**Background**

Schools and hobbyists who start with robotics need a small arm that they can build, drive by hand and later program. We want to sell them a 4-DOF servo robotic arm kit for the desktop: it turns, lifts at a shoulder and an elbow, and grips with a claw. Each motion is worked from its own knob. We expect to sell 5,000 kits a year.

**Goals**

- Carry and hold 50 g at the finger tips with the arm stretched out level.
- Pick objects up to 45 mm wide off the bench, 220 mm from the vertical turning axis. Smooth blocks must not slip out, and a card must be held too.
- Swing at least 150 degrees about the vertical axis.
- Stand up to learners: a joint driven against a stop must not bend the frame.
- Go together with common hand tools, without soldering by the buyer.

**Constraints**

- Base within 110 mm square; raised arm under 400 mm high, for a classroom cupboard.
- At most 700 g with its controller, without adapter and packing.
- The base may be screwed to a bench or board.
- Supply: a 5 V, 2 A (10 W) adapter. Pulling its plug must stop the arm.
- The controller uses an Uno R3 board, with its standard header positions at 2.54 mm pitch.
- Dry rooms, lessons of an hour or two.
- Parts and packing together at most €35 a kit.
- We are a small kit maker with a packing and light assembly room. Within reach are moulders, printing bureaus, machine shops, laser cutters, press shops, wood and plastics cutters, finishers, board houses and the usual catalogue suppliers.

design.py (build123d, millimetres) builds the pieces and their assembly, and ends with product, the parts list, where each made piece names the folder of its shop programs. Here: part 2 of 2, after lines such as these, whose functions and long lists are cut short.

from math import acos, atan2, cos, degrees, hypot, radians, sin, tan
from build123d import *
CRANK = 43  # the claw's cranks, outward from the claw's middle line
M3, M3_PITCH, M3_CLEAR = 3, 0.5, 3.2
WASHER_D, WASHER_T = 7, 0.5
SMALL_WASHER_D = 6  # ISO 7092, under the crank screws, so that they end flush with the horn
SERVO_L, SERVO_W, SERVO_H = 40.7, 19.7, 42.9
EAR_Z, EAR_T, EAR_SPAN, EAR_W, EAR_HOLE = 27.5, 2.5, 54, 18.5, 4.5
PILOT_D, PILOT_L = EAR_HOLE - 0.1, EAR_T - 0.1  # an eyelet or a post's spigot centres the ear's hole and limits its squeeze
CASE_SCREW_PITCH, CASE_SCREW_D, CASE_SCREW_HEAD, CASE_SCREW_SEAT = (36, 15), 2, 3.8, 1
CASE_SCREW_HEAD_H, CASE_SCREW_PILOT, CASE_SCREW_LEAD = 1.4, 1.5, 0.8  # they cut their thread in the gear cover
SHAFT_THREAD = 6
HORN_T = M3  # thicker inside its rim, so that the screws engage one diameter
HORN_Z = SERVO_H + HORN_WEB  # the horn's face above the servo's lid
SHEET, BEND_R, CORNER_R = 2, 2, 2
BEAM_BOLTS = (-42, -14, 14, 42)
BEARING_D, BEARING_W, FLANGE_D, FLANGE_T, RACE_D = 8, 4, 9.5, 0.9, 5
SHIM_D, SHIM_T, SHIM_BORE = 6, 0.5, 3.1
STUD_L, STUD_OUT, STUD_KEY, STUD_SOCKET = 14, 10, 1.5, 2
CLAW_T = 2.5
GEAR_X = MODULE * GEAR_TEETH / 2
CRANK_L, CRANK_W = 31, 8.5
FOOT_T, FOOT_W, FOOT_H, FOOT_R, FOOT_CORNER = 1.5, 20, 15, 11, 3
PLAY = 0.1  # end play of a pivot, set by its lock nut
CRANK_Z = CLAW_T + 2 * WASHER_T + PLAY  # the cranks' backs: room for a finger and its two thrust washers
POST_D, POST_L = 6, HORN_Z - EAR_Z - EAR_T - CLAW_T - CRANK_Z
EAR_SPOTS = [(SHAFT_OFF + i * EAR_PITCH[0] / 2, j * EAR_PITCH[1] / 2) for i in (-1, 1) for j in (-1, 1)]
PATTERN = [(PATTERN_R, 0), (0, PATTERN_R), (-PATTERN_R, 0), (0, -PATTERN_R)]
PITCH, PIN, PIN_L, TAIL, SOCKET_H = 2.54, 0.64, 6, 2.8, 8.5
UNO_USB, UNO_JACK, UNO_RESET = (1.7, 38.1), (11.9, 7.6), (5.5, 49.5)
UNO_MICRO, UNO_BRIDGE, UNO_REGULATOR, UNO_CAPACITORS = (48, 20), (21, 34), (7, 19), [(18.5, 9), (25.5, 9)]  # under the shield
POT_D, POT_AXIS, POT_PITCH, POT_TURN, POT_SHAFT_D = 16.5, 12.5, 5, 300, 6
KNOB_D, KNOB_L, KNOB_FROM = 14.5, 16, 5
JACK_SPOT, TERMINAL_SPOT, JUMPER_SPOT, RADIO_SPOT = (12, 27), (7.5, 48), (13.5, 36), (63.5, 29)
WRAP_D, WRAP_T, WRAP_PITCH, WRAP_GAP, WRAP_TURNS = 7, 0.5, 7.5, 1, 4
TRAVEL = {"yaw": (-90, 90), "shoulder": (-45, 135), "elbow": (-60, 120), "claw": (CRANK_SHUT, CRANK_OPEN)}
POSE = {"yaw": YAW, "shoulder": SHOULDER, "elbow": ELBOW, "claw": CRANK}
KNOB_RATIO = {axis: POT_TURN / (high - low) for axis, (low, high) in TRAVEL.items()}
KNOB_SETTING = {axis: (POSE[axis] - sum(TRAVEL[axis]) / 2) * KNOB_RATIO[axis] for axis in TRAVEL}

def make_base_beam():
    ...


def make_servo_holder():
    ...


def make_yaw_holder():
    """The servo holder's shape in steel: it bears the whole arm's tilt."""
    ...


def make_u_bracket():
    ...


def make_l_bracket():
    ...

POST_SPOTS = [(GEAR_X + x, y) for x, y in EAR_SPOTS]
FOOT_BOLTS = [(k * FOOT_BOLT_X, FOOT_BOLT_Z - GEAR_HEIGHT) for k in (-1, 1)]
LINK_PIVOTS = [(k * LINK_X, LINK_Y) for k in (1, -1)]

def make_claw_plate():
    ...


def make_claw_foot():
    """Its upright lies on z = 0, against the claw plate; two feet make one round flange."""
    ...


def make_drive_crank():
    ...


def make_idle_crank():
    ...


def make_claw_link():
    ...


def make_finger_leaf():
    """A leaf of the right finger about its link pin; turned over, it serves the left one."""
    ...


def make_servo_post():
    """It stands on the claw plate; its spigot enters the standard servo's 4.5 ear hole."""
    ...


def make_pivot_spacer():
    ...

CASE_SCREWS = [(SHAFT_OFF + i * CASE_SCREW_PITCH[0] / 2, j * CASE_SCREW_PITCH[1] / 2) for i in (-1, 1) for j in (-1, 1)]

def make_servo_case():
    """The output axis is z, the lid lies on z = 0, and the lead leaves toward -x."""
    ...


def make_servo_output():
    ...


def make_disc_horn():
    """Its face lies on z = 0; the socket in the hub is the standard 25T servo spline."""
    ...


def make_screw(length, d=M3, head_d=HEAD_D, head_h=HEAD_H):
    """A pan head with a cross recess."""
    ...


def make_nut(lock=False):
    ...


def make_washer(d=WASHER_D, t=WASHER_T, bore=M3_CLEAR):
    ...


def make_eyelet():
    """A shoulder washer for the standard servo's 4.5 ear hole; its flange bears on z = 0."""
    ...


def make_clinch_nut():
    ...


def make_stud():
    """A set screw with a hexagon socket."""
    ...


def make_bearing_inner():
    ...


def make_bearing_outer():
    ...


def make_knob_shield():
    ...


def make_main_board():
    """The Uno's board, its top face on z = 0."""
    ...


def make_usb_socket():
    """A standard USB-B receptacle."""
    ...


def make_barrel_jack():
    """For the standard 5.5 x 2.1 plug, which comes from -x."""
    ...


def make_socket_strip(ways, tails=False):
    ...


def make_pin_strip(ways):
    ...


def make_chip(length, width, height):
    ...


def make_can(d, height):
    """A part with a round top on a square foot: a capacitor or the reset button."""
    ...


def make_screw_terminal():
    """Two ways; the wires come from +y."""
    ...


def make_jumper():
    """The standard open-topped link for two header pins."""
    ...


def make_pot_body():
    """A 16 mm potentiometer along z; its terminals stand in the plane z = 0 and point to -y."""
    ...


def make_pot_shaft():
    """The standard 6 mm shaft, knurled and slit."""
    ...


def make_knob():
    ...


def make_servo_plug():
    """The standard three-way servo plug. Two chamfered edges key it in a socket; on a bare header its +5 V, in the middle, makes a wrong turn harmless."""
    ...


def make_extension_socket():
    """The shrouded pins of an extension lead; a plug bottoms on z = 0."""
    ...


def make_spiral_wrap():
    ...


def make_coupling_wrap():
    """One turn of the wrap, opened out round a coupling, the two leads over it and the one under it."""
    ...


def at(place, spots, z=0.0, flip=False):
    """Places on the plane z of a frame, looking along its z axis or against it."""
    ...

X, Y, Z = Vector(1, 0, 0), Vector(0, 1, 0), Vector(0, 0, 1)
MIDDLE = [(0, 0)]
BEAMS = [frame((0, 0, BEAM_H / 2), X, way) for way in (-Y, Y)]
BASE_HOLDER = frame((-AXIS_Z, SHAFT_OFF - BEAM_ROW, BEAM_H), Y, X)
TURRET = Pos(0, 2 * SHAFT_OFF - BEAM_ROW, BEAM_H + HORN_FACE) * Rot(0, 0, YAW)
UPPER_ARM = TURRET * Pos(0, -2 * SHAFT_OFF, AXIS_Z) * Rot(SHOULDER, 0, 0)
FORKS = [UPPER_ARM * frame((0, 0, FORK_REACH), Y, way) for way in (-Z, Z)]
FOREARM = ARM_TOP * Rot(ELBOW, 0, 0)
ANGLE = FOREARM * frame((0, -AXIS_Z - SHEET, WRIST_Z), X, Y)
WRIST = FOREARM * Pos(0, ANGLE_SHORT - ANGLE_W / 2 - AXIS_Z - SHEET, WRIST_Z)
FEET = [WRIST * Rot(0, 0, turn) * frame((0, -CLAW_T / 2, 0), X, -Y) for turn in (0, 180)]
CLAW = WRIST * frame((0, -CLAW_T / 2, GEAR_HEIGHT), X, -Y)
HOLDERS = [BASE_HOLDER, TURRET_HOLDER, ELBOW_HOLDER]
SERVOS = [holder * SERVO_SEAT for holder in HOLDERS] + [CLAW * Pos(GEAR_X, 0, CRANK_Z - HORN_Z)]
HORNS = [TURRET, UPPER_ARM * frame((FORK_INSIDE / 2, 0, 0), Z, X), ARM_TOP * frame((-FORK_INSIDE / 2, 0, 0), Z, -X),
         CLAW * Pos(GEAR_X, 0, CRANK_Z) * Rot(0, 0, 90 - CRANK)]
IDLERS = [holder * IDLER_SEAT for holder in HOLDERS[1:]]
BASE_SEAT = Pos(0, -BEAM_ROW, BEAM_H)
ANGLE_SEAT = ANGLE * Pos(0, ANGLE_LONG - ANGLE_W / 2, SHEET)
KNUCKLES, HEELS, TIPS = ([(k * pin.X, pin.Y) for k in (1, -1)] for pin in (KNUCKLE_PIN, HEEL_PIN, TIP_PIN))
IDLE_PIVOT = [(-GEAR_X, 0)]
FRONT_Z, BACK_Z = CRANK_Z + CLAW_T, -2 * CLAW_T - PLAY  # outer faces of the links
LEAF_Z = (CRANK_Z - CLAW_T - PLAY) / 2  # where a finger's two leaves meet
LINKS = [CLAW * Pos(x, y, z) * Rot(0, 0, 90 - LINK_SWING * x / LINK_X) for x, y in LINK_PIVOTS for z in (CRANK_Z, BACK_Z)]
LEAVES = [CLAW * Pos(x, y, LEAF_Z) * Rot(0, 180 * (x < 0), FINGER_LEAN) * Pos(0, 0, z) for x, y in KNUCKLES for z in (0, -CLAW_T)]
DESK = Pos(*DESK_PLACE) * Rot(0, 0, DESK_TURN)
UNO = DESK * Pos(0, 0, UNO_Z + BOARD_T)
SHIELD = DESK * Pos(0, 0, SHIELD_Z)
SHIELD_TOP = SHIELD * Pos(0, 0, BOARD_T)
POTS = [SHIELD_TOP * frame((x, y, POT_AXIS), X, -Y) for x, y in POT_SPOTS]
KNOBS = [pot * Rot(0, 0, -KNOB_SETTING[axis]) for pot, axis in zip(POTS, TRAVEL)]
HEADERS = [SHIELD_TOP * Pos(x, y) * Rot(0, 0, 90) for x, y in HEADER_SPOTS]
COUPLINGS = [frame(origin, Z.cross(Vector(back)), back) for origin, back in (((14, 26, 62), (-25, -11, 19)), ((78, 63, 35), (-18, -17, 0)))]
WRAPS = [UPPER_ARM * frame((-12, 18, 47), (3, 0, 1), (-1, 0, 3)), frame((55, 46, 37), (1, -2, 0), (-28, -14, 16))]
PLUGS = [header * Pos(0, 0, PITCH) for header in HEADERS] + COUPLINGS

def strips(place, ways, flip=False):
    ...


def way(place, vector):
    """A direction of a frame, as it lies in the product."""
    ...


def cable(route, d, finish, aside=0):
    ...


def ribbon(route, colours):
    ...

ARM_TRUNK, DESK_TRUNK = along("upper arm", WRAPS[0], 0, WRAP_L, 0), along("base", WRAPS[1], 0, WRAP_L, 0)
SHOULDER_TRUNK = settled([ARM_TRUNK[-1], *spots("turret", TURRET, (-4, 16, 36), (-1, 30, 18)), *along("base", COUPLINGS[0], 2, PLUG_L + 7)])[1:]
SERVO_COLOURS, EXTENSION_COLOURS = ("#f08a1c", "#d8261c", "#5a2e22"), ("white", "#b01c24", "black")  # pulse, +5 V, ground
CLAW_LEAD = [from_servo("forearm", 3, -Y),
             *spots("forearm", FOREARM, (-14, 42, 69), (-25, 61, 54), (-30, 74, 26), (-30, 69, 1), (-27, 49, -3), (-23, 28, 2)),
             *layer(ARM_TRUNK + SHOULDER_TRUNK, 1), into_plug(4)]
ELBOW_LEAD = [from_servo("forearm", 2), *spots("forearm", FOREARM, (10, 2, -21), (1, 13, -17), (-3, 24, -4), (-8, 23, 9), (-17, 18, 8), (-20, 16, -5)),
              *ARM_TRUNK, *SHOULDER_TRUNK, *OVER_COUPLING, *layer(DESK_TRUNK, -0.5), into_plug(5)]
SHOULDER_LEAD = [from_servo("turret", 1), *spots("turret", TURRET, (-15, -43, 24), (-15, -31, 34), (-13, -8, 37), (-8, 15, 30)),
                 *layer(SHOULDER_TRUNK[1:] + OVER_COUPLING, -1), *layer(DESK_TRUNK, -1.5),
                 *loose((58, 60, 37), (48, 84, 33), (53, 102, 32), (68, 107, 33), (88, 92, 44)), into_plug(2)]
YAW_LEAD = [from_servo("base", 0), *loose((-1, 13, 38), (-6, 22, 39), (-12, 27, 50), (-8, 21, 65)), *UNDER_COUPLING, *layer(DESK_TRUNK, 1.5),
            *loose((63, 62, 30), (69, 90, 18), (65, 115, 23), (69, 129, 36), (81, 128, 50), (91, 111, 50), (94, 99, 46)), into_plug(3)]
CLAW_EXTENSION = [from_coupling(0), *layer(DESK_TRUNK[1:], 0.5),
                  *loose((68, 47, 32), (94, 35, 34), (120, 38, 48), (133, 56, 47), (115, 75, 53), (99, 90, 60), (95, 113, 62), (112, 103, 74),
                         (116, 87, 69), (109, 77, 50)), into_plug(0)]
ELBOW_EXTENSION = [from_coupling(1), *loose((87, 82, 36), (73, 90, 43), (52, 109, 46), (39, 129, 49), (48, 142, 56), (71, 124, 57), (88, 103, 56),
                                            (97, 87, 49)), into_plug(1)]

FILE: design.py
if __name__ == "__main__":
    beam, holder, fork, horn = make_base_beam(), make_servo_holder(), make_u_bracket(), make_disc_horn()
    foot, link, leaf, post, spacer = make_claw_foot(), make_claw_link(), make_finger_leaf(), make_servo_post(), make_pivot_spacer()
    case, output, case_screw = make_servo_case(), make_servo_output(), make_screw(EAR_Z, CASE_SCREW_D, CASE_SCREW_HEAD, CASE_SCREW_HEAD_H)
    inner, outer, shim = make_bearing_inner(), make_bearing_outer(), make_washer(SHIM_D, SHIM_T, SHIM_BORE)
    screw = {length: make_screw(length) for length in (6, 8, 10, 18)}
    eyelet, clinch_nut, stud = make_eyelet(), make_clinch_nut(), make_stud()
    nut, lock_nut, washer, small_washer = make_nut(), make_nut(lock=True), make_washer(), make_washer(SMALL_WASHER_D)
    pot, pot_shaft, knob, jack, plug = make_pot_body(), make_pot_shaft(), make_knob(), make_barrel_jack(), make_servo_plug()
    header, coupling, capacitor, wrap = make_pin_strip(3), make_extension_socket(), make_can(6, 5.4), make_spiral_wrap()
    sockets, pins = {n: make_socket_strip(n) for n in (6, 8, 10)}, {n: make_pin_strip(n) for n in (6, 8, 10)}
    web_bolts, beam_bolts = PATTERN[1::2], [(x, 0) for x in BEAM_BOLTS]
    assembly = Compound(children=[
        *[p * beam for p in BEAMS],  # Base beam
        BASE_HOLDER * make_yaw_holder(),  # Yaw holder-1
        *[p * holder for p in HOLDERS[1:]],  # Servo holder
        *[p * fork for p in FORKS],  # U-bracket
        ANGLE * make_l_bracket(),  # L-bracket-1
        *[p * horn for p in HORNS],  # Disc horn
        *[p * foot for p in FEET],  # Claw foot
        CLAW * Pos(0, 0, -CLAW_T) * make_claw_plate(),  # Claw plate-1
        HORNS[3] * make_drive_crank(),  # Drive crank-1
        CLAW * Pos(-GEAR_X, 0, FRONT_Z) * Rot(0, 180, 90 - CRANK) * make_idle_crank(),  # Idle crank-1
        *[p * link for p in LINKS],  # Claw link
        *[p * leaf for p in LEAVES],  # Finger leaf
        *[p * post for p in at(CLAW, POST_SPOTS, -CLAW_T, True)],  # Servo post
        *[p * spacer for p in at(CLAW, IDLE_PIVOT + LINK_PIVOTS)],  # Pivot spacer
        *[p * case for p in SERVOS],  # Servo case
        *[p * Pos(0, 0, -HORN_Z) * output for p in HORNS],  # Servo output
        *[p * case_screw for s in SERVOS for p in at(s, CASE_SCREWS, CASE_SCREW_SEAT, True)],  # Case screw
        *[p * shim for p in IDLERS],  # Shim
        *[p * Pos(0, 0, SHIM_T) * inner for p in IDLERS],  # Bearing inner ring
        *[p * Pos(0, 0, SHIM_T) * outer for p in IDLERS],  # Bearing outer ring
        *[p * clinch_nut for i in IDLERS for p in at(i, MIDDLE, -SHEET, True)],  # Clinch nut
        *[p * Pos(0, 0, STUD_OUT) * stud for p in IDLERS],  # Idler screw
        *[p * Pos(0, 0, SHIM_T + BEARING_W) * lock_nut for p in IDLERS],  # Idler nut
        *[p * screw[10] for p in at(BEAMS[1], beam_bolts, SHEET)],  # Beam screw
        *[p * lock_nut for p in at(BEAMS[0], beam_bolts, SHEET)],  # Beam nut
        *[p * screw[8] for seat in (BASE_SEAT, ANGLE_SEAT) for p in at(seat, PATTERN, SHEET)],  # Holder screw
        *[p * nut for seat in (BASE_SEAT, ANGLE_SEAT) for p in at(seat, PATTERN, -SHEET, True)],  # Holder nut
        *[p * screw[10] for p in at(FORKS[0], web_bolts, SHEET)],  # Web screw
        *[p * lock_nut for p in at(FORKS[1], web_bolts, SHEET)],  # Web nut
        *[p * eyelet for s in SERVOS[:3] for p in at(s, EAR_SPOTS, EAR_Z + EAR_T)],  # Ear eyelet
        *[p * washer for p in at(SERVOS[3], EAR_SPOTS, EAR_Z, True)],  # Ear washer
        *[p * screw[8] for s in SERVOS[:3] for p in at(s, EAR_SPOTS, EAR_Z + EAR_T + WASHER_T)],  # Ear screw
        *[p * screw[8] for p in at(SERVOS[3], EAR_SPOTS, EAR_Z - WASHER_T, True)],  # Ear screw
        *[p * nut for s in SERVOS[:3] for p in at(s, EAR_SPOTS, EAR_Z - SHEET, True)],  # Ear nut
        *[p * screw[6] for p in HORNS[:3]],  # Shaft screw
        HORNS[3] * screw[6],  # Claw shaft screw-1
        *[p * screw[6] for h in HORNS[:3] for p in at(h, PATTERN, SHEET)],  # Horn screw
        *[p * small_washer for p in at(HORNS[3], PATTERN[::2], CLAW_T)],  # Crank washer
        *[p * screw[6] for p in at(HORNS[3], PATTERN[::2], CLAW_T + WASHER_T)],  # Crank screw
        *[p * screw[8] for p in at(WRIST, web_bolts, -SHEET, True) + at(CLAW, FOOT_BOLTS, FOOT_T)],  # Foot screw
        *[p * nut for p in at(WRIST, web_bolts[::-1], FOOT_T) + at(CLAW, FOOT_BOLTS, -CLAW_T - FOOT_T, True)],  # Foot nut
        *[p * screw[6] for p in at(CLAW, POST_SPOTS)],  # Post screw
        *[p * screw[18] for p in at(CLAW, IDLE_PIVOT + LINK_PIVOTS + KNUCKLES + HEELS, FRONT_Z + PLAY)],  # Pivot screw
        *[p * lock_nut for p in at(CLAW, IDLE_PIVOT, -CLAW_T, True) + at(CLAW, LINK_PIVOTS + KNUCKLES, BACK_Z - PLAY, True)],  # Pivot nut
        *[p * lock_nut for p in at(CLAW, HEELS, LEAF_Z - CLAW_T - WASHER_T, True)],  # Pivot nut
        *[p * washer for pins in zip(KNUCKLES, HEELS) for k in (1, -1) for p in at(CLAW, pins, LEAF_Z + k * CLAW_T, k < 0)],  # Pivot washer
        *[p * screw[8] for p in at(CLAW, TIPS, LEAF_Z + CLAW_T)],  # Tip screw
        *[p * nut for p in at(CLAW, TIPS, LEAF_Z - CLAW_T, True)],  # Tip nut
        UNO * make_main_board(),  # Main board-1
        UNO * Pos(*UNO_USB) * make_usb_socket(),  # USB socket-1
        UNO * Pos(*UNO_JACK) * jack,  # Main board jack-1
        UNO * Pos(*UNO_RESET) * make_can(3.2, 4.5),  # Reset button-1
        UNO * Pos(*UNO_MICRO) * make_chip(7, 7, 1.2),  # Microcontroller-1
        UNO * Pos(*UNO_BRIDGE) * make_chip(10, 4, 1.6),  # USB chip-1
        UNO * Pos(*UNO_REGULATOR) * make_chip(3.5, 6.5, 1.7),  # Regulator-1
        *[p * capacitor for p in at(UNO, UNO_CAPACITORS)],  # Capacitor
        *[p * sockets[6] for p in strips(UNO, 6)],  # Six-way socket
        *[p * sockets[8] for p in strips(UNO, 8)],  # Eight-way socket
        *[p * sockets[10] for p in strips(UNO, 10)],  # Ten-way socket
        SHIELD * make_knob_shield(),  # Knob shield-1
        *[p * pins[6] for p in strips(SHIELD, 6, True)],  # Six-way pin strip
        *[p * pins[8] for p in strips(SHIELD, 8, True)],  # Eight-way pin strip
        *[p * pins[10] for p in strips(SHIELD, 10, True)],  # Ten-way pin strip
        *[p * header for p in HEADERS],  # Servo header
        SHIELD_TOP * Pos(*JACK_SPOT) * jack,  # Supply jack-1
        SHIELD_TOP * Pos(*TERMINAL_SPOT) * make_screw_terminal(),  # Screw terminal-1
        SHIELD_TOP * Pos(*JUMPER_SPOT) * make_pin_strip(2),  # Jumper header-1
        SHIELD_TOP * Pos(*JUMPER_SPOT, PITCH) * make_jumper(),  # Jumper-1
        SHIELD_TOP * Pos(*RADIO_SPOT) * Rot(0, 0, 90) * make_socket_strip(6, tails=True),  # Radio socket-1
        *[p * pot for p in POTS],  # Pot body
        *[p * pot_shaft for p in KNOBS],  # Pot shaft
        *[p * Pos(0, 0, KNOB_FROM) * knob for p in KNOBS],  # Knob
        *[p * plug for p in PLUGS],  # Servo plug
        *[p * coupling for p in COUPLINGS],  # Extension socket
        *[p * wrap for p in WRAPS],  # Spiral wrap
        COUPLINGS[0] * Pos(0, 0, 1) * make_coupling_wrap(),  # Coupling wrap-1
    ])

    def copies(name, *numbers):
        return [f"{name}-{n}" for n in numbers]

    def four(name, k):
        """The k-th set of four."""
        return copies(name, *range(4 * k - 3, 4 * k + 1))

    def servo_unit(k):
        return [f"Servo case-{k}", *four("Case screw", k)]

    def ear_set(k):
        return four("Ear screw", k) + (four("Ear eyelet", k) + four("Ear nut", k) if k < 4 else four("Ear washer", 1))

    def horn_set(k):
        return [f"Servo output-{k}", f"Disc horn-{k}", *([f"Shaft screw-{k}", *four("Horn screw", k)] if k < 4 else ["Claw shaft screw-1"])]

    def idler_set(k):
        return [f"{name}-{k}" for name in ("Clinch nut", "Idler screw", "Shim", "Bearing inner ring", "Idler nut")]

    def finger_set(k):
        return [*copies("Finger leaf", 2 * k - 1, 2 * k), f"Tip screw-{k}", f"Tip nut-{k}", *four("Pivot washer", k),
                *copies("Pivot screw", 3 + k, 5 + k), *copies("Pivot nut", 3 + k, 5 + k)]

    def put(names, place=Location(), *moves):
        """A step of assembly; the moves lead from the pieces' place outward, in the frame given."""
        path = [way(place, move) for move in moves]
        how = {"path": path} if len(path) > 1 else {"from": path[0].normalized(), "travel": path[0].length} if path else {}
        return {"put": [names] if isinstance(names, str) else names, **how}

    def closed_servo(k):
        return [put([f"Servo case-{k}", f"Servo output-{k}"]), put(four("Case screw", k), SERVOS[k - 1], -Z * 35)]

    def stacked(name, first, place, *steps):
        """A group built aside along one screw: after the first piece, each comes from the side +1 or -1 of the frame given."""
        return {"group": name, "steps": [put(first), *[put(piece, place, Z * 25 * side) for piece, side in steps]]}

    def holder_steps(k):
        """A holder with its idler's clinch nut pressed in."""
        return [put(f"Servo holder-{k}"), put(f"Clinch nut-{k}", IDLERS[k - 1], -Z * 10)]

    def servo_steps(k):
        """The servo, with its horn on, slides sideways between its holder's tabs. Its ears are bolted before a fork covers their screws."""
        seat = SERVOS[k - 1]
        side = way(seat.inverse(), way(HOLDERS[k - 1], Z))
        return [{"group": f"servo {k}", "steps": [*closed_servo(k), put(f"Disc horn-{k}", seat, Z * 10)]}, put(f"@servo {k}", seat, side * 60),
                put(four("Ear eyelet", k), seat, Z * 40), put(four("Ear screw", k), seat, Z * 40), put(four("Ear nut", k), seat, -Z * 4, side * 40)]

    def fork_steps(k):
        """A fork stands over its servo: one leg is screwed to the horn, and stud, shim and bearing go in through the other."""
        idler = IDLERS[k - 1]
        return [put(four("Horn screw", k + 1), HORNS[k], Z * 20), put(f"Shaft screw-{k + 1}", HORNS[k], Z * 20),
                put(f"Idler screw-{k}", idler, Z * 20), put(f"Shim-{k}", idler, Z * 20),
                put([f"Bearing inner ring-{k}", f"Bearing outer ring-{k}"], idler, Z * 20), put(f"Idler nut-{k}", idler, Z * 20)]

    def pivot_steps(k, lever):
        """A crank or front link and its spacer are threaded on their screw, which then goes through the claw plate."""
        return [stacked(f"pivot {k}", lever, CLAW, (f"Pivot screw-{k}", 1), (f"Pivot spacer-{k}", -1)), put(f"@pivot {k}", CLAW, Z * 25)]

    def finger_steps(k):
        """One side's screws stand first; washers, finger and back link slide on them from behind, and the lock nuts close them."""
        washers = four("Pivot washer", k)
        return [put(copies("Pivot screw", 3 + k, 5 + k), CLAW, Z * 25), put(washers[:2], CLAW, -Z * 25),
                stacked(f"finger {k}", f"Tip screw-{k}", CLAW, *[(f"Finger leaf-{n}", -1) for n in ((1, 2), (4, 3))[k - 1]], (f"Tip nut-{k}", -1)),
                put(f"@finger {k}", CLAW, -Z * 50), put(washers[2:], CLAW, -Z * 25), put(f"Claw link-{2 * k}", CLAW, -Z * 50),
                put(copies("Pivot nut", 1 + k, 3 + k, 5 + k), CLAW, -Z * 50)]

    def with_washer(screw, washer, place, *moves):
        """The washer is put on its screw, and the two go in together."""
        return [stacked(screw.lower(), screw, place, (washer, -1)), put(f"@{screw.lower()}", place, *moves)]

    def hinge(name, on, moves, place, axis, span=None, **more):
        return {"name": name, "type": "hinge", "on": on, "moves": moves, "at": place.position, "axis": way(place, axis), **({"range": span} if span else {}), **more}

    def made(folder, finish, material="aluminium 5052-H32", **more):
        return {"folder": folder, "material": material, "finish": finish, **more}

    def bought(name, finish, material, grams, **more):
        return {"bought": name, "finish": finish, "material": material, "grams": grams, **more}

    def tapped(x, y, top, depth):
        return {"male": False, "d": M3, "pitch": M3_PITCH, "from": [x, y, top], "to": [x, y, top - depth]}

    def pan(length, finish="nickel"):
        return {"bought": f"ISO7045 M3x{length}", "finish": finish}

    BLACK, BRIGHT = "black anodised", "aluminium"
    SERVO = "MG996R hobby servo 4.8 to 6 V, 0.92 N m, metal gears"
    BEARING = "flanged ball bearing F693ZZ 3x8x4"
    MAIN_BOARD = "Uno R3 microcontroller board, ATmega328P, 5 V"
    POT = "potentiometer WH148 10k linear, 6 mm knurled shaft"
    NUT, LOCK_NUT = {"bought": "ISO4032 M3", "finish": "nickel"}, {"bought": "ISO10511 M3", "finish": "zinc steel"}
    WASHER = {"bought": "ISO7089 M3", "finish": "nickel"}
    UNO_PARTS = ["Main board-1", "USB socket-1", "Main board jack-1", "Reset button-1", "Microcontroller-1", "USB chip-1", "Regulator-1",
                 *copies("Capacitor", 1, 2), "Six-way socket-1", *copies("Eight-way socket", 1, 2), "Ten-way socket-1"]
    PIN_STRIPS = ["Six-way pin strip-1", *copies("Eight-way pin strip", 1, 2), "Ten-way pin strip-1"]
    SHIELD_PARTS = [*four("Servo header", 1), "Supply jack-1", "Screw terminal-1", "Jumper header-1", "Radio socket-1"]
    AXES = list(TRAVEL)
    RANGE = {axis: [end - POSE[axis] for end in TRAVEL[axis]] for axis in AXES}
    KNOB_RANGE = {axis: [k * POT_TURN / 2 - KNOB_SETTING[axis] for k in (-1, 1)] for axis in AXES}
    LET_GO, HOLD = 20, -25
    LINK_BODIES = ["right front link", "right back link", "left front link", "left back link"]
    STALL, SPEED = 0.92, 350  # N m and degrees a second at 4.8 V; that half the stall torque can be held for long is an estimate

    def pose(seconds, **angles):
        return {"move": {**angles, **{f"{axis} knob": angle * KNOB_RATIO[axis] for axis, angle in angles.items()}}, "seconds": seconds}

    product = {
        "name": "Four-servo desktop robot arm with knob controller",
        "yearly": 5000,
        "pieces": {
            "Base beam": made("base_beam", BLACK), "Servo holder": made("servo_holder", BLACK),
            "Yaw holder": made("yaw_holder", "blackened steel", "steel S500MC"),
            "U-bracket": made("u_bracket", BLACK), "L-bracket": made("l_bracket", BLACK),
            "Claw foot": made("claw_foot", BRIGHT), "Claw plate": made("claw_plate", BRIGHT),
            "Drive crank": made("drive_crank", BRIGHT), "Idle crank": made("idle_crank", BRIGHT),
            "Claw link": made("claw_link", BRIGHT), "Finger leaf": made("finger_leaf", BRIGHT),
            "Servo post": made("servo_post", BRIGHT, "aluminium 6061-T6", threads=[tapped(0, 0, POST_L + PILOT_L, POST_L + PILOT_L)]),
            "Pivot spacer": made("pivot_spacer", BRIGHT, "aluminium 6061-T6"),
            "Knob shield": made("knob_shield", "#1c5a96 plastic", "FR4"),
            "Servo case": bought(SERVO, "black plastic", "PA6-GF30", 47),
            "Servo output": bought(SERVO, "brass", "brass C360", 6, threads=[tapped(0, 0, SERVO_H, SHAFT_THREAD)]),
            "Disc horn": bought("aluminium servo disc horn 25T, 20 mm, 4 x M3 on 14", BRIGHT, "aluminium 6061-T6", 2.4,
                                threads=[tapped(x, y, 0, HORN_T) for x, y in PATTERN]),
            "Case screw": bought("pan head screw for plastics 2x27.5", "nickel", "steel", 0.5,
                                 threads=[{"male": True, "d": CASE_SCREW_D, "pitch": -CASE_SCREW_LEAD, "from": [0, 0, 0], "to": [0, 0, -EAR_Z]}]),
            "Bearing inner ring": bought(BEARING, "steel", "bearing steel 100Cr6", 0.3),
            "Bearing outer ring": bought(BEARING, "steel", "bearing steel 100Cr6", 0.6),
            "Shim": bought("shim ring DIN 988 3x6x0.5", "steel", "steel", 0.1),
            "Clinch nut": {"bought": "CLINCH M3", "finish": "zinc steel"}, "Idler screw": {"bought": f"ISO4026 M3x{STUD_L}", "finish": "nickel"},
            "Ear eyelet": bought("shoulder washer M3, shank 4.4x2.4, flange 7x0.5", "nickel", "brass C260", 0.3),
            "Beam screw": pan(10), "Holder screw": pan(8), "Web screw": pan(10), "Ear screw": pan(8),
            "Foot screw": pan(8), "Tip screw": pan(8), "Post screw": pan(6), "Shaft screw": pan(6), "Pivot screw": pan(18),
            **{name: pan(6, "blackened steel") for name in ("Claw shaft screw", "Horn screw", "Crank screw")},
            "Idler nut": LOCK_NUT, "Beam nut": LOCK_NUT, "Web nut": LOCK_NUT, "Pivot nut": LOCK_NUT,
            "Holder nut": NUT, "Ear nut": NUT, "Foot nut": NUT, "Tip nut": NUT,
            "Ear washer": WASHER, "Pivot washer": WASHER, "Crank washer": bought("small washer ISO 7092 M3", "blackened steel", "steel", 0.1),
            "Main board": bought(MAIN_BOARD, "#16365c paint", "FR4", 13),
            "USB socket": bought(MAIN_BOARD, "nickel", "steel", 3),
            "Main board jack": bought(MAIN_BOARD, "black plastic", "PBT-GF30", 1.5),
            "Reset button": bought(MAIN_BOARD, "#7a2a22 plastic", "PA6", 0.2),
            "Capacitor": bought(MAIN_BOARD, "aluminium", "aluminium", 0.3),
            **{name: bought(MAIN_BOARD, "black plastic", "epoxy", 0.2) for name in ("Microcontroller", "USB chip", "Regulator")},
            **{f"{n}-way socket": bought(MAIN_BOARD, "black plastic", "PBT-GF30", 0.7) for n in ("Six", "Eight", "Ten")},
            **{f"{n}-way pin strip": bought(f"pin header 1x{ways}, 2.54 pitch, 3 A", "black plastic", "brass C260", 0.07 * ways)
               for n, ways in (("Six", 6), ("Eight", 8), ("Ten", 10))},
            "Servo header": bought("pin header 1x3, 2.54 pitch, 3 A", "black plastic", "brass C260", 0.2),
            "Radio socket": bought("socket header 1x6, 2.54 pitch", "black plastic", "brass C260", 0.6),
            "Supply jack": bought("barrel jack DC-005 5.5x2.1, 5 A", "black plastic", "brass C260", 1.5),
            "Screw terminal": bought("screw terminal KF301 2-way, 5 pitch, 10 A", "#1f5fd0 plastic", "brass C260", 1.5),
            "Jumper header": bought("pin header 1x2, 2.54 pitch, 3 A", "black plastic", "brass C260", 0.15),
            "Jumper": bought("jumper link, 2.54 pitch, 3 A", "#b0201c plastic", "PBT-GF30", 0.1),
            "Pot body": bought(POT, "brass", "steel", 4.5), "Pot shaft": bought(POT, "aluminium", "aluminium", 1.5),
            "Knob": bought("aluminium knob 14.5x16 with plastic insert, for a 6 mm knurled shaft", "chrome", "aluminium", 3),
            "Servo plug": bought("servo lead plug JR 3-way, 3 A", "black plastic", "PA6", 0.5),
            **{name: bought("spiral cable wrap 6 mm", "black plastic", "HDPE", grams, flexible=True) for name, grams in (("Spiral wrap", 0.4), ("Coupling wrap", 0.2))},
            "Extension socket": bought("servo extension lead socket JR 3-way, 3 A", "black plastic", "PA6", 0.8),
        },
        "bodies": {
            "base": ["Base beam-1"],
            "turret": ["Servo holder-1", *horn_set(1), *servo_unit(2), *ear_set(2), *idler_set(1)],
            "upper arm": [*copies("U-bracket", 1, 2), *copies("Web screw", 1, 2), *copies("Web nut", 1, 2), *horn_set(2), *horn_set(3),
                          *copies("Bearing outer ring", 1, 2), "Spiral wrap-1"],
            "forearm": ["Servo holder-2", *servo_unit(3), *ear_set(3), *idler_set(2), "L-bracket-1", *four("Holder screw", 2), *four("Holder nut", 2),
                        *copies("Claw foot", 1, 2), *four("Foot screw", 1), *four("Foot nut", 1), "Claw plate-1", *four("Servo post", 1),
                        *four("Post screw", 1), *servo_unit(4), *ear_set(4),
                        *[name for part in ("Pivot spacer", "Pivot screw", "Pivot nut") for name in copies(part, 1, 2, 3)]],
            "drive crank": ["Drive crank-1", *horn_set(4), *copies("Crank washer", 1, 2), *copies("Crank screw", 1, 2)],
            "idle crank": ["Idle crank-1"],
            "right finger": finger_set(1), "left finger": finger_set(2),
            **{name: [f"Claw link-{k + 1}"] for k, name in enumerate(LINK_BODIES)},
            **{f"{axis} knob": [f"Pot shaft-{k + 1}", f"Knob-{k + 1}"] for k, axis in enumerate(AXES)},
        },
        "joins": [
            *[[name, "Main board-1", "solder"] for name in UNO_PARTS[1:]],
            *[[name, "Knob shield-1", "solder"] for name in PIN_STRIPS + SHIELD_PARTS + four("Pot body", 1)],
            *[[f"Knob-{k}", f"Pot shaft-{k}", "press"] for k in (1, 2, 3, 4)],
            *[[f"Clinch nut-{k}", f"Servo holder-{k}", "press"] for k in (1, 2)],
            *[[name, name.replace("pin strip", "socket"), "press"] for name in PIN_STRIPS],
            ["Jumper-1", "Jumper header-1", "press"],
            *[[f"Servo plug-{k}", f"Servo header-{k}", "press"] for k in (1, 2, 3, 4)],
            *[[f"Servo plug-{k + 4}", f"Extension socket-{k}", "press"] for k in (1, 2)],
        ],
        "joints": [
            hinge("yaw", "base", "turret", TURRET, Z, RANGE["yaw"]),
            hinge("shoulder", "turret", "upper arm", UPPER_ARM, X, RANGE["shoulder"]),
            hinge("elbow", "upper arm", "forearm", FOREARM, X, RANGE["elbow"]),
            hinge("claw", "forearm", "drive crank", HORNS[3], -Z, RANGE["claw"]),
            hinge("idle crank", "forearm", "idle crank", CLAW * Pos(-GEAR_X, 0, CRANK_Z), Z),
            *[hinge(f"{side} finger", crank, f"{side} finger", CLAW * Pos(*heel, CRANK_Z), Z)
              for side, crank, heel in zip(("right", "left"), ("drive crank", "idle crank"), HEELS)],
            *[hinge(name, "forearm", name, place, Z) for name, place in zip(LINK_BODIES, LINKS)],
            *[hinge(f"{axis} knob", "base", f"{axis} knob", place, -Z, KNOB_RANGE[axis], holds_by=[f"Pot body-{k + 1}", f"Pot shaft-{k + 1}"])
              for k, (axis, place) in enumerate(zip(AXES, POTS))],
        ],
        "loops": [{"between": [name, name.split()[0] + " finger"], "at": (place * Pos(CRANK_L, 0, 0)).position, "axis": way(CLAW, Z)}
                  for name, place in zip(LINK_BODIES, LINKS)],
        "couples": [{"follows": "idle crank", "drive": "claw", "ratio": 1, "between": ["Idle crank-1", "Drive crank-1"]}],
        "drives": [{"joint": axis, "by": [f"Servo case-{k + 1}", f"Servo output-{k + 1}"], "rated": STALL / 2, "peak": STALL, "speed": SPEED, "brake": False}
                   for k, axis in enumerate(AXES)],
        "tools": [{"on": "Claw plate-1", "at": (CLAW * Pos(0, TIPS[0][1], LEAF_Z)).position, "payload_kg": 0.05}],

        # Supply: the kit's 5 V 2 A adapter, which limits its own current, on the shield's jack or its terminal. A polarity transistor leads to the
        # servo rail, with 660 uF, and each header has its own resettable fuse (holds 1 A, trips at 1.8 A: under a servo's stall and its lead's 3 A).
        # The shoulder's, which carries the level arm, holds 1.5 A and trips at 3 A; a stalled shoulder is left to the adapter's limit.
        # Ahead of both rails, a transistor switch blocks the jack and the terminal above 5.7 V, against a 9 or 12 V adapter.
        # The main board, the pots and the radio have a rail of their own behind the jumper and a diode, with 330 uF, so that a servo's start
        # doesn't reset them. Neither USB nor the main board's jack can feed the servos: pulling the adapter's plug stops the arm.
        # Hardest duty, 50 g held with the arm level: shoulder 1.1 A, elbow 0.4 A, claw 0.3 A, main board 0.05 A, and yaw 0.2 A while it swings.
        # The program ramps each move, reads the claw's current on A4, and stops closing at 0.3 A, about 2 N on a pad.
        # It turns the yaw only while upper arm and forearm both lean at least 30 degrees forward.
        # Knob A0 sets yaw (D3, header 4), A1 the shoulder (D5, header 3), A2 the elbow (D6, header 2) and A3 the claw (D9, header 1).
        # Each servo holds its own driver and position pot; none has a brake.
        "cables": [
            *[wire for lead in (YAW_LEAD, SHOULDER_LEAD, ELBOW_LEAD, CLAW_LEAD) for wire in ribbon(lead, SERVO_COLOURS)],
            *[wire for lead in (ELBOW_EXTENSION, CLAW_EXTENSION) for wire in ribbon(lead, EXTENSION_COLOURS)],
            cable([ARM_TRUNK[-1], *SHOULDER_TRUNK], WRAP_D, "black plastic"),
        ],
        "order": [
            put("Base beam-1"), put("Base beam-2", BEAMS[1], Z * 20),
            put(four("Beam screw", 1), BEAMS[1], Z * 60), put(four("Beam nut", 1), BEAMS[0], Z * 60),
            put("Yaw holder-1", BASE_SEAT, Z * 20), put(four("Holder screw", 1), BASE_SEAT, Z * 50),
            put(four("Holder nut", 1), BASE_SEAT, -Z * 5, -Y * 30),
            *servo_steps(1), put("Shaft screw-1", TURRET, Z * 20),
            {"group": "turret", "steps": holder_steps(1)}, put("@turret", TURRET, Z * 20), put(four("Horn screw", 1), TURRET, Z * 40),
            *servo_steps(2),
            {"group": "upper arm", "steps": [put("U-bracket-1"), put("U-bracket-2", FORKS[1], Z * 20),
                                             put(copies("Web screw", 1, 2), FORKS[0], Z * 80), put(copies("Web nut", 1, 2), FORKS[1], Z * 80)]},
            put("@upper arm", UPPER_ARM, X * 0.8, Z * 50), *fork_steps(1),
            {"group": "forearm", "steps": [
                put("L-bracket-1"), put(copies("Claw foot", 1, 2), WRIST, Z * 20), put(copies("Foot screw", 1, 2), WRIST, -Z * 50),
                put(copies("Foot nut", 1, 2), WRIST, Z * 30), {"group": "elbow holder", "steps": holder_steps(2)}, put("@elbow holder", ANGLE, Y * 40),
                put(four("Holder screw", 2), ANGLE, Z * 40), put(four("Holder nut", 2), ANGLE, -Z * 20), *servo_steps(3)]},
            put("@forearm", FOREARM, X * 0.8, Z * 50), *fork_steps(2),
            {"group": "claw", "steps": [
                put("Claw plate-1"), put(four("Servo post", 1), CLAW, -Z * 10), put(four("Post screw", 1), CLAW, Z * 15),
                {"group": "servo 4", "steps": closed_servo(4)}, put("@servo 4", CLAW, -Z * 30),
                *[step for k, out in enumerate((-X, -X, X, X))
                  for step in with_washer(f"Ear screw-{13 + k}", f"Ear washer-{1 + k}", CLAW * Rot(180, 0, 0), Z * 10, out * 6, Z * 30)],
                put("Disc horn-4", CLAW, Z * 15), put("Claw shaft screw-1", CLAW, Z * 15), put("Drive crank-1", CLAW, Z * 15),
                *[step for k in (1, 2) for step in with_washer(f"Crank screw-{k}", f"Crank washer-{k}", CLAW, Z * 15)],
                *pivot_steps(1, "Idle crank-1"), put("Pivot nut-1", CLAW, -Z * 50),
                *pivot_steps(2, "Claw link-1"), *finger_steps(1), *pivot_steps(3, "Claw link-3"), *finger_steps(2)]},
            put("@claw", CLAW, Y * 30), put(copies("Foot screw", 3, 4), CLAW, Z * 25), put(copies("Foot nut", 3, 4), CLAW, -Z * 50),
            put(UNO_PARTS, DESK, Z * 40),
            {"group": "shield", "steps": [
                put("Knob shield-1"), put(PIN_STRIPS, DESK, -Z * 10), put(SHIELD_PARTS, DESK, Z * 20), put("Jumper-1", DESK, Z * 20),
                *[put([f"Pot body-{k}", f"Pot shaft-{k}"], DESK, Z * 30) for k in (1, 2, 3, 4)], put(four("Knob", 1), DESK, -Y * 20)]},
            put("@shield", DESK, Z * 30), put(four("Servo plug", 1), DESK, Z * 30),
            put(copies("Servo plug", 5, 6), Location(), Y * 80), *[put(f"Extension socket-{k}", COUPLINGS[k - 1], -Z * 15) for k in (1, 2)],
            {"put": [*copies("Spiral wrap", 1, 2), "Coupling wrap-1"], "in_place": "wound"},
        ],
        "show": [
            pose(1.2, shoulder=50, elbow=45, claw=LET_GO), pose(1, yaw=-50), pose(0.8, shoulder=85, elbow=65), pose(0.7, claw=HOLD),
            pose(0.8, shoulder=50, elbow=45), pose(1.2, yaw=45), pose(0.8, shoulder=85, elbow=65),
            pose(0.5, claw=LET_GO), pose(0.8, shoulder=50, elbow=45), pose(1, yaw=0), pose(1.2, shoulder=0, elbow=0, claw=0),
        ],
        # Upright it stands by itself; stretched out it would tip, so the base is screwed to the bench through its corner holes
        "stands": False, "mounted": copies("Base beam", 1, 2),
        "spec": {
            "grams": 660,
            "volts": 5, "watts": 10,
            "loads": [{"joint": axis, "newton_metres": STALL} for axis in AXES],
        },
    }
